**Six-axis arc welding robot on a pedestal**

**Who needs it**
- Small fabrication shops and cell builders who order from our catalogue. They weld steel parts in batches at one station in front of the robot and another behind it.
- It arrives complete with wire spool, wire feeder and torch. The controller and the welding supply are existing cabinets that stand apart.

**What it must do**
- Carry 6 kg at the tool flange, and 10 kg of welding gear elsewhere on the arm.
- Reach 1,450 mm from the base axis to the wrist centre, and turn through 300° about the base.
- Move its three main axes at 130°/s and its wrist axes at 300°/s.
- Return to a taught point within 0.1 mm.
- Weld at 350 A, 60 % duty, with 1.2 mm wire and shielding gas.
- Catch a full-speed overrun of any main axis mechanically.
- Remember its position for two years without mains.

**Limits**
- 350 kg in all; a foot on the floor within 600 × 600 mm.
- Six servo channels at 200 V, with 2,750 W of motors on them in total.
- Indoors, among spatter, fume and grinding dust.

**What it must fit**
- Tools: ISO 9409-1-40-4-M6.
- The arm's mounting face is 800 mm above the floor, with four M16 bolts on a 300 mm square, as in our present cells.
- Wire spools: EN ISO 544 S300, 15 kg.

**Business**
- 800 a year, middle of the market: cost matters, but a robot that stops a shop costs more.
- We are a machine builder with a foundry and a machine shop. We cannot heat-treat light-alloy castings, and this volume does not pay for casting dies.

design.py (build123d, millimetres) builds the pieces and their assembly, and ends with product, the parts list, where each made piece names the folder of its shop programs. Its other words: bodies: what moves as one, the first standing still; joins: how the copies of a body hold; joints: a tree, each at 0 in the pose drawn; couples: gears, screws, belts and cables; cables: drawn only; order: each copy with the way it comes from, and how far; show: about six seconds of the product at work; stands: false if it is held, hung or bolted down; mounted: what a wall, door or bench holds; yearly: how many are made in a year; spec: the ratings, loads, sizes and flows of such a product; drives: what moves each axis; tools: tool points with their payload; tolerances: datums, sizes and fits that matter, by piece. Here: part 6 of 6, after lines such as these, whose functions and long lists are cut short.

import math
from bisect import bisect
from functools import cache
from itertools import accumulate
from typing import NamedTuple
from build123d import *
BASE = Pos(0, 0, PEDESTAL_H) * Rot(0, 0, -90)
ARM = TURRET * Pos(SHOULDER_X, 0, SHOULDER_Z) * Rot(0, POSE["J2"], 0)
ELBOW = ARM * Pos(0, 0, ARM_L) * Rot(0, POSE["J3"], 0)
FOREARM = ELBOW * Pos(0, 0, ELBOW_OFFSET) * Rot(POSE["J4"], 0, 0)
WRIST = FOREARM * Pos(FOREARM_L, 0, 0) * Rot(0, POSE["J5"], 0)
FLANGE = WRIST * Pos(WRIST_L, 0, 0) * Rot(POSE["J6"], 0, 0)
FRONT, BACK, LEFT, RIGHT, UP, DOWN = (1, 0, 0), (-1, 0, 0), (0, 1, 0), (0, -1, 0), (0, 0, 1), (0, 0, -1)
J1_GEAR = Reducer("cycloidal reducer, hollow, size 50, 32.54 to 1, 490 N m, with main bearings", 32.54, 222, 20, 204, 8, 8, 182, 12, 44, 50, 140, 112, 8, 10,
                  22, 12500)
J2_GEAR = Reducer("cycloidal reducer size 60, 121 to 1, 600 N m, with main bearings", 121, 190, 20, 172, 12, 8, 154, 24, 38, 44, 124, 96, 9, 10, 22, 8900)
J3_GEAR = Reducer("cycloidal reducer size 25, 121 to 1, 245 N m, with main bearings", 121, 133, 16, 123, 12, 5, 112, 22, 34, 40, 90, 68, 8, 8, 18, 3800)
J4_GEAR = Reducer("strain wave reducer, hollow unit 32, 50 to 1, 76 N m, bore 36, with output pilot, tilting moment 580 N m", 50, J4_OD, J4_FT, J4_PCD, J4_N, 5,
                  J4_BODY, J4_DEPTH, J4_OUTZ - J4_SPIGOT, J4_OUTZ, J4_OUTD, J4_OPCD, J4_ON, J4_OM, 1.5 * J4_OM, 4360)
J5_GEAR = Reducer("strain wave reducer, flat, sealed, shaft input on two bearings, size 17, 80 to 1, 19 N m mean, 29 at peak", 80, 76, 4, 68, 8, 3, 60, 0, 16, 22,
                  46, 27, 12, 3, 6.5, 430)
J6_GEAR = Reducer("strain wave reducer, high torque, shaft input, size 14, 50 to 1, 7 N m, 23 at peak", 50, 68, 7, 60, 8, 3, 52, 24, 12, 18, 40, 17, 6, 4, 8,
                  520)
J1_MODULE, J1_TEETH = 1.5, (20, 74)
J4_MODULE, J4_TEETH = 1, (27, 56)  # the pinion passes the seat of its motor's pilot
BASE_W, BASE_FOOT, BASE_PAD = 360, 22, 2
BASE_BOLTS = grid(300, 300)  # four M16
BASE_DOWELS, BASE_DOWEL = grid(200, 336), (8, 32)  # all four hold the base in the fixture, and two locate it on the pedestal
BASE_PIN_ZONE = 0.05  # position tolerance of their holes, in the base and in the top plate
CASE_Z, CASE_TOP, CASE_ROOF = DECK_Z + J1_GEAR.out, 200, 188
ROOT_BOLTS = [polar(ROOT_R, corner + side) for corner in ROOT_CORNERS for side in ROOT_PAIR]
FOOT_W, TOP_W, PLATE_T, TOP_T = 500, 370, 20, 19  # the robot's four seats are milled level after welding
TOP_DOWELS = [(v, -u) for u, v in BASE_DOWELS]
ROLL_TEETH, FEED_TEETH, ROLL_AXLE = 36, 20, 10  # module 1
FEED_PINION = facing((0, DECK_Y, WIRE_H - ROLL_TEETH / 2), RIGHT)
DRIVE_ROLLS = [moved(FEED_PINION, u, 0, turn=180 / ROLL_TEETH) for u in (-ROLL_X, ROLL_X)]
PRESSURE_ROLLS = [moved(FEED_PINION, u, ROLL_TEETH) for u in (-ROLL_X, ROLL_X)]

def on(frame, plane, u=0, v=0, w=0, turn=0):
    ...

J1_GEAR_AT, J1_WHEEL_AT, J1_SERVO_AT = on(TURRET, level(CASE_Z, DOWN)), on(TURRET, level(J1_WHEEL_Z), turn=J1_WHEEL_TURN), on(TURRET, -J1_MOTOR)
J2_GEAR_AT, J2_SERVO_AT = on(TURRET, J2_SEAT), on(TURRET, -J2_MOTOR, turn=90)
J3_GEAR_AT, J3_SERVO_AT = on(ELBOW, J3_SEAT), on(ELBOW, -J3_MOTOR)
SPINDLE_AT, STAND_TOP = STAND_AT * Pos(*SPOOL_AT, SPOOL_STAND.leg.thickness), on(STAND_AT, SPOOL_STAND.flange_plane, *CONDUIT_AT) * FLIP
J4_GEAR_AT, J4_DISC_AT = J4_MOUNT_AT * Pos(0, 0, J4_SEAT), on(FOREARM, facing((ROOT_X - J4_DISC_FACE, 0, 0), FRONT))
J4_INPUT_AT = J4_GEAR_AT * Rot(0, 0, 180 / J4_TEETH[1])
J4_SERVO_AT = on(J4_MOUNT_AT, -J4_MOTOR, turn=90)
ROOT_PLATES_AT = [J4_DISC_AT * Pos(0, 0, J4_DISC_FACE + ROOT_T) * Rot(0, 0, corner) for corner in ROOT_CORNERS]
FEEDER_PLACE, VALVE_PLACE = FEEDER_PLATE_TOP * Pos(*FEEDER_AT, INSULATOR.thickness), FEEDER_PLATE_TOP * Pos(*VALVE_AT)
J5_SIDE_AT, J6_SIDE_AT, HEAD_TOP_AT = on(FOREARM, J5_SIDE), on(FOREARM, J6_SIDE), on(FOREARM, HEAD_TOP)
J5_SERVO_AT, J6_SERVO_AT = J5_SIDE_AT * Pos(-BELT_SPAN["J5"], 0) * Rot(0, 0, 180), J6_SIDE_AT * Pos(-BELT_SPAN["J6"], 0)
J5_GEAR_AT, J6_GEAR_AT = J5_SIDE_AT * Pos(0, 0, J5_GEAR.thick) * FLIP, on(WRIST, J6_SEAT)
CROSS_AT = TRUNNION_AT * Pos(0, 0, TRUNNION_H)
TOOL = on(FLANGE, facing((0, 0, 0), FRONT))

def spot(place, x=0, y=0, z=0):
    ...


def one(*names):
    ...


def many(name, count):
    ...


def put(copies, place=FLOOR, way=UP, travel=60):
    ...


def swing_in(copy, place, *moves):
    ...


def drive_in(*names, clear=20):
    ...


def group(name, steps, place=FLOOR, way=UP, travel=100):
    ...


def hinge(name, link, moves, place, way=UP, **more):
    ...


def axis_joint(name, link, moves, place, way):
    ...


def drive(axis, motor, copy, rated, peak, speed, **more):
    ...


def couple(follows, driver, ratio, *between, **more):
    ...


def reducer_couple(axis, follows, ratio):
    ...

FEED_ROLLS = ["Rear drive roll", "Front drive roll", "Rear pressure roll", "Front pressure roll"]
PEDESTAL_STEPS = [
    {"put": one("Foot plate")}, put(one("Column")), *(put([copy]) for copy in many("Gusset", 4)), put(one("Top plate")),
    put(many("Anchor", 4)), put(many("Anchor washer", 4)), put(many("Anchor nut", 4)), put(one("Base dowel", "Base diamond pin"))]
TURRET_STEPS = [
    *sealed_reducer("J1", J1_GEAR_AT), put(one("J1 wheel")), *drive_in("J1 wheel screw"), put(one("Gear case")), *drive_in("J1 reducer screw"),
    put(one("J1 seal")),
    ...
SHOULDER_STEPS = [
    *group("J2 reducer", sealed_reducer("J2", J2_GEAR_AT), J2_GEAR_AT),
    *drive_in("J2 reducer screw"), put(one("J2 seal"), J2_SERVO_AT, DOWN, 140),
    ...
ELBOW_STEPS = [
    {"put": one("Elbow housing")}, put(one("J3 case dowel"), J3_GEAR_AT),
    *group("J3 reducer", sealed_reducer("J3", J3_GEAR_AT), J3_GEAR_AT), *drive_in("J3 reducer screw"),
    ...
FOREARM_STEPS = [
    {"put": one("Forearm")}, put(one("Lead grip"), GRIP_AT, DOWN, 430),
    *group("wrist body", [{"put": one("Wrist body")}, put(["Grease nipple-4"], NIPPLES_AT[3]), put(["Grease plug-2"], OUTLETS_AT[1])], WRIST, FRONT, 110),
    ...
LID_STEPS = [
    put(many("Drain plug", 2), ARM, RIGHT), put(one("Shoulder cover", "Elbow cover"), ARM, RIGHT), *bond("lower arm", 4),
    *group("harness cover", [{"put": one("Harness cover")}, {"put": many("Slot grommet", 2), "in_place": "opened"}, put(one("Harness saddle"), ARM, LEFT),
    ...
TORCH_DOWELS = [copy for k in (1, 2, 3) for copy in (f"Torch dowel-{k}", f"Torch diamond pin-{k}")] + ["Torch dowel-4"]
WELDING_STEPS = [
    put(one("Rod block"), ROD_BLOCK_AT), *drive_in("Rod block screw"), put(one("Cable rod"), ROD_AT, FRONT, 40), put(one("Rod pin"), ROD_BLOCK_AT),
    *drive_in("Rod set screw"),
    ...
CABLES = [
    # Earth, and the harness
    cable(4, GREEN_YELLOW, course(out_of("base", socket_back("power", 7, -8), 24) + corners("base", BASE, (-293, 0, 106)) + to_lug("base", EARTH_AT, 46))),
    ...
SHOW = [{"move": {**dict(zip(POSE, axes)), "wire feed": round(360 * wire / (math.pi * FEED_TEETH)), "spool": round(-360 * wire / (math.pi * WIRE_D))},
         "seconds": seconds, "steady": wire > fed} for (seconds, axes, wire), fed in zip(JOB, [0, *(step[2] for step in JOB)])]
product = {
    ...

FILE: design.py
    "joins": [
        # MAG fillet welds
        *(["Column-1", plate, "weld"] for plate in one("Foot plate", "Top plate")),
        *([gusset, other, "weld"] for gusset in many("Gusset", 4) for other in one("Column", "Foot plate")),
        *([*one(*pair), "press"] for pair in (("J1 cable tube", "Base"), ("J4 cable tube", "J4 disc"), ("J1 seal", "Gear case"), ("J2 seal", "Turret"),
                                              ("J3 seal", "Elbow housing"),
                                              ("Fork bearing outer ring", "Forearm"), ("Fork bearing inner ring", "Trunnion"), ("Rod pin", "Rod block"),
                                              ("Rod pin", "Cable rod"),
                                              ("Lead grip", "Forearm"), ("J4 seal", "J4 mount"), ("Fork seal", "Forearm"), ("J6 seal", "Wrist nose"))),
        *([copy, "J1 cable tube-1", "press"] for copy in many("Tube bush", 2)),
        *([copy, "Top plate-1", "press"] for copy in one("Base dowel", "Base diamond pin")),
        *([copy, seat, "press"] for copy, seat in zip(TORCH_DOWELS, one(*["Tool adaptor"] * 2, "Shock sensor", "Torch arm", *["Clamp base"] * 3))),
        ["J1 stop pad-1", "J1 stop sleeve-1", "press"], ["J3 case dowel-1", "Elbow housing-1", "press"],
        *([copy, "Lower arm-1", "press"] for copy in one("J2 output dowel", "J3 output dowel")),
        *([copy, "Cross shaft-1", "press"] for copy in many("Cross bearing inner ring", 2)),
        *(["Torch body-1", half, "clamp"] for half in one("Clamp base", "Clamp cap")),
        ["Welding wire-1", "Spool-1", "linked"]],
    "joints": [
        axis_joint("J1", "base", "turret", BASE * Pos(0, 0, CASE_Z), UP), axis_joint("J2", "turret", "lower arm", ARM, LEFT),
        axis_joint("J3", "lower arm", "elbow", ELBOW, LEFT),
        axis_joint("J4", "elbow", "forearm", J4_DISC_AT, UP), axis_joint("J5", "forearm", "wrist", WRIST, LEFT),
        axis_joint("J6", "wrist", "flange", FLANGE, FRONT),
        hinge("J1 input", "turret", "J1 input", J1_WHEEL_AT), hinge("J1 rotor", "turret", "J1 rotor", J1_SERVO_AT, DOWN),
        hinge("J2 rotor", "turret", "J2 rotor", J2_SERVO_AT, DOWN), hinge("J3 rotor", "elbow", "J3 rotor", J3_SERVO_AT, DOWN),
        hinge("J4 input", "elbow", "J4 input", J4_INPUT_AT), hinge("J4 rotor", "elbow", "J4 rotor", J4_SERVO_AT),
        hinge("J5 input", "forearm", "J5 input", J5_SIDE_AT), hinge("J5 rotor", "forearm", "J5 rotor", J5_SERVO_AT),
        hinge("J6 input", "wrist", "J6 input", J6_GEAR_AT), hinge("cross shaft", "wrist", "cross shaft", CROSS_AT),
        hinge("J6 rotor", "forearm", "J6 rotor", J6_SERVO_AT),
        hinge("spool", "turret", "spool", SPINDLE_AT, holds_by=one("Spool spindle", "Spool hub")),
        hinge("wire feed", "elbow", "feed pinion", on(FEEDER_PLACE, FEED_PINION)),
        *(hinge(name, "elbow", name, on(FEEDER_PLACE, axle)) for name, axle in zip(FEED_ROLLS, DRIVE_ROLLS + PRESSURE_ROLLS))],

    "couples": [
        reducer_couple("J1", "J1 input", J1_GEAR.ratio), couple("J1 rotor", "J1 input", -J1_TEETH[1] / J1_TEETH[0], *one("J1 pinion", "J1 wheel")),
        reducer_couple("J2", "J2 rotor", J2_GEAR.ratio), reducer_couple("J3", "J3 rotor", -J3_GEAR.ratio),
        reducer_couple("J4", "J4 input", -J4_GEAR.ratio), couple("J4 rotor", "J4 input", -J4_TEETH[1] / J4_TEETH[0], *one("J4 pinion", "J4 wheel")),
        reducer_couple("J5", "J5 input", -J5_GEAR.ratio), couple("J5 rotor", "J5 input", None, "Pulley-1", "Pulley-3", belt="J5 belt-1"),
        reducer_couple("J6", "J6 input", -J6_GEAR.ratio), couple("cross shaft", "J6 input", -1, *many("Mitre gear", 2)),
        # The J6 rotor also turns by as much as J5 does, which the controller adds
        couple("J6 rotor", "cross shaft", None, "Pulley-2", "Pulley-4", belt="J6 belt-1"),
        *(couple(FEED_ROLLS[k], "wire feed", -FEED_TEETH / ROLL_TEETH, *one(FEED_ROLLS[k], "Feed pinion")) for k in (0, 1)),
        *(couple(FEED_ROLLS[k + 2], FEED_ROLLS[k], -1, *one(FEED_ROLLS[k + 2], FEED_ROLLS[k])) for k in (0, 1))],
    # Motor torque x ratio x efficiency (0.8, 0.85, 0.85, then 0.7); the amplifiers of J5 and J6 limit it to what their reducers bear.
    "drives": [
        drive("J1", "J1", 1, 245, 735, 150), drive("J2", "J2", 1, 490, 1470, 160), drive("J3", "J3", 1, 195, 585, 170), drive("J4", "J4", 1, 34, 104, 340),
        drive("J5", "Wrist", 1, 18, 29, 340), drive("J6", "Wrist", 2, 7, 23, 520, **{"with": "J5"}),
        {"joint": "wire feed", "by": one("Feeder", "Feed pinion"), "rated": 1.5, "peak": 3, "speed": 2100}],
    "tools": [{"on": "Tool flange-1", "at": spot(TOOL, z=60), "payload_kg": 6}],
    "cables": CABLES,
    "order": [
        *PEDESTAL_STEPS,
        *group("robot", [*TURRET_STEPS, *SHOULDER_STEPS, *group("elbow", ELBOW_STEPS, ARM, LEFT),
                         put(one("Elbow ring"), ARM, RIGHT), *drive_in("J3 output screw", clear=45),
                         *group("forearm", FOREARM_STEPS, FOREARM, FRONT, 40),
                         *(put([copy], place, FRONT, 40) for copy, place in zip(many("Root plate", 4), ROOT_PLATES_AT)),
                         *(swing_in(f"Forearm screw-{k + 1}", J4_DISC_AT, (0, 0, 40), (2 * u, 2 * v, 0)) for k, (u, v) in enumerate(ROOT_BOLTS)), *LID_STEPS]),
        *(swing_in(f"{name}-{k + 1}", BASE, (0, 0, lift), (2 * u, 2 * v, 0))
          for name, lift in (("Base washer", 10), ("Base bolt", 75)) for k, (u, v) in enumerate(BASE_BOLTS)),
        put(many("Base nut washer", 4), way=DOWN), put(many("Base nut", 4), way=DOWN),
        *WELDING_STEPS],
    "show": SHOW,
    "tolerances": {name: {"features": [{"at": [u, v, thick / 2], "size": "H7", "position": BASE_PIN_ZONE} for u, v in spots[::2]]}
                   for name, spots, thick in (("Base", BASE_DOWELS, BASE_FOOT), ("Top plate", TOP_DOWELS, PLATE_T))},
    "stands": False,
    "mounted": ["Foot plate-1", *many("Anchor", 4)],
    "spec": {"grams": 295000, "volts": 200, "watts": 2750,  # arm 155 kg; pedestal 108 kg and welding gear 32 kg are estimates
             "mates": [["Tool flange-1", "PCD 40"], ["Base-1", "holes 300"]],
             "loads": [{"on": "Tool flange-1", "newtons": 60}, {"on": "Feeder plate-1", "newtons": 100}]},  # the rated 6 kg and 10 kg
}
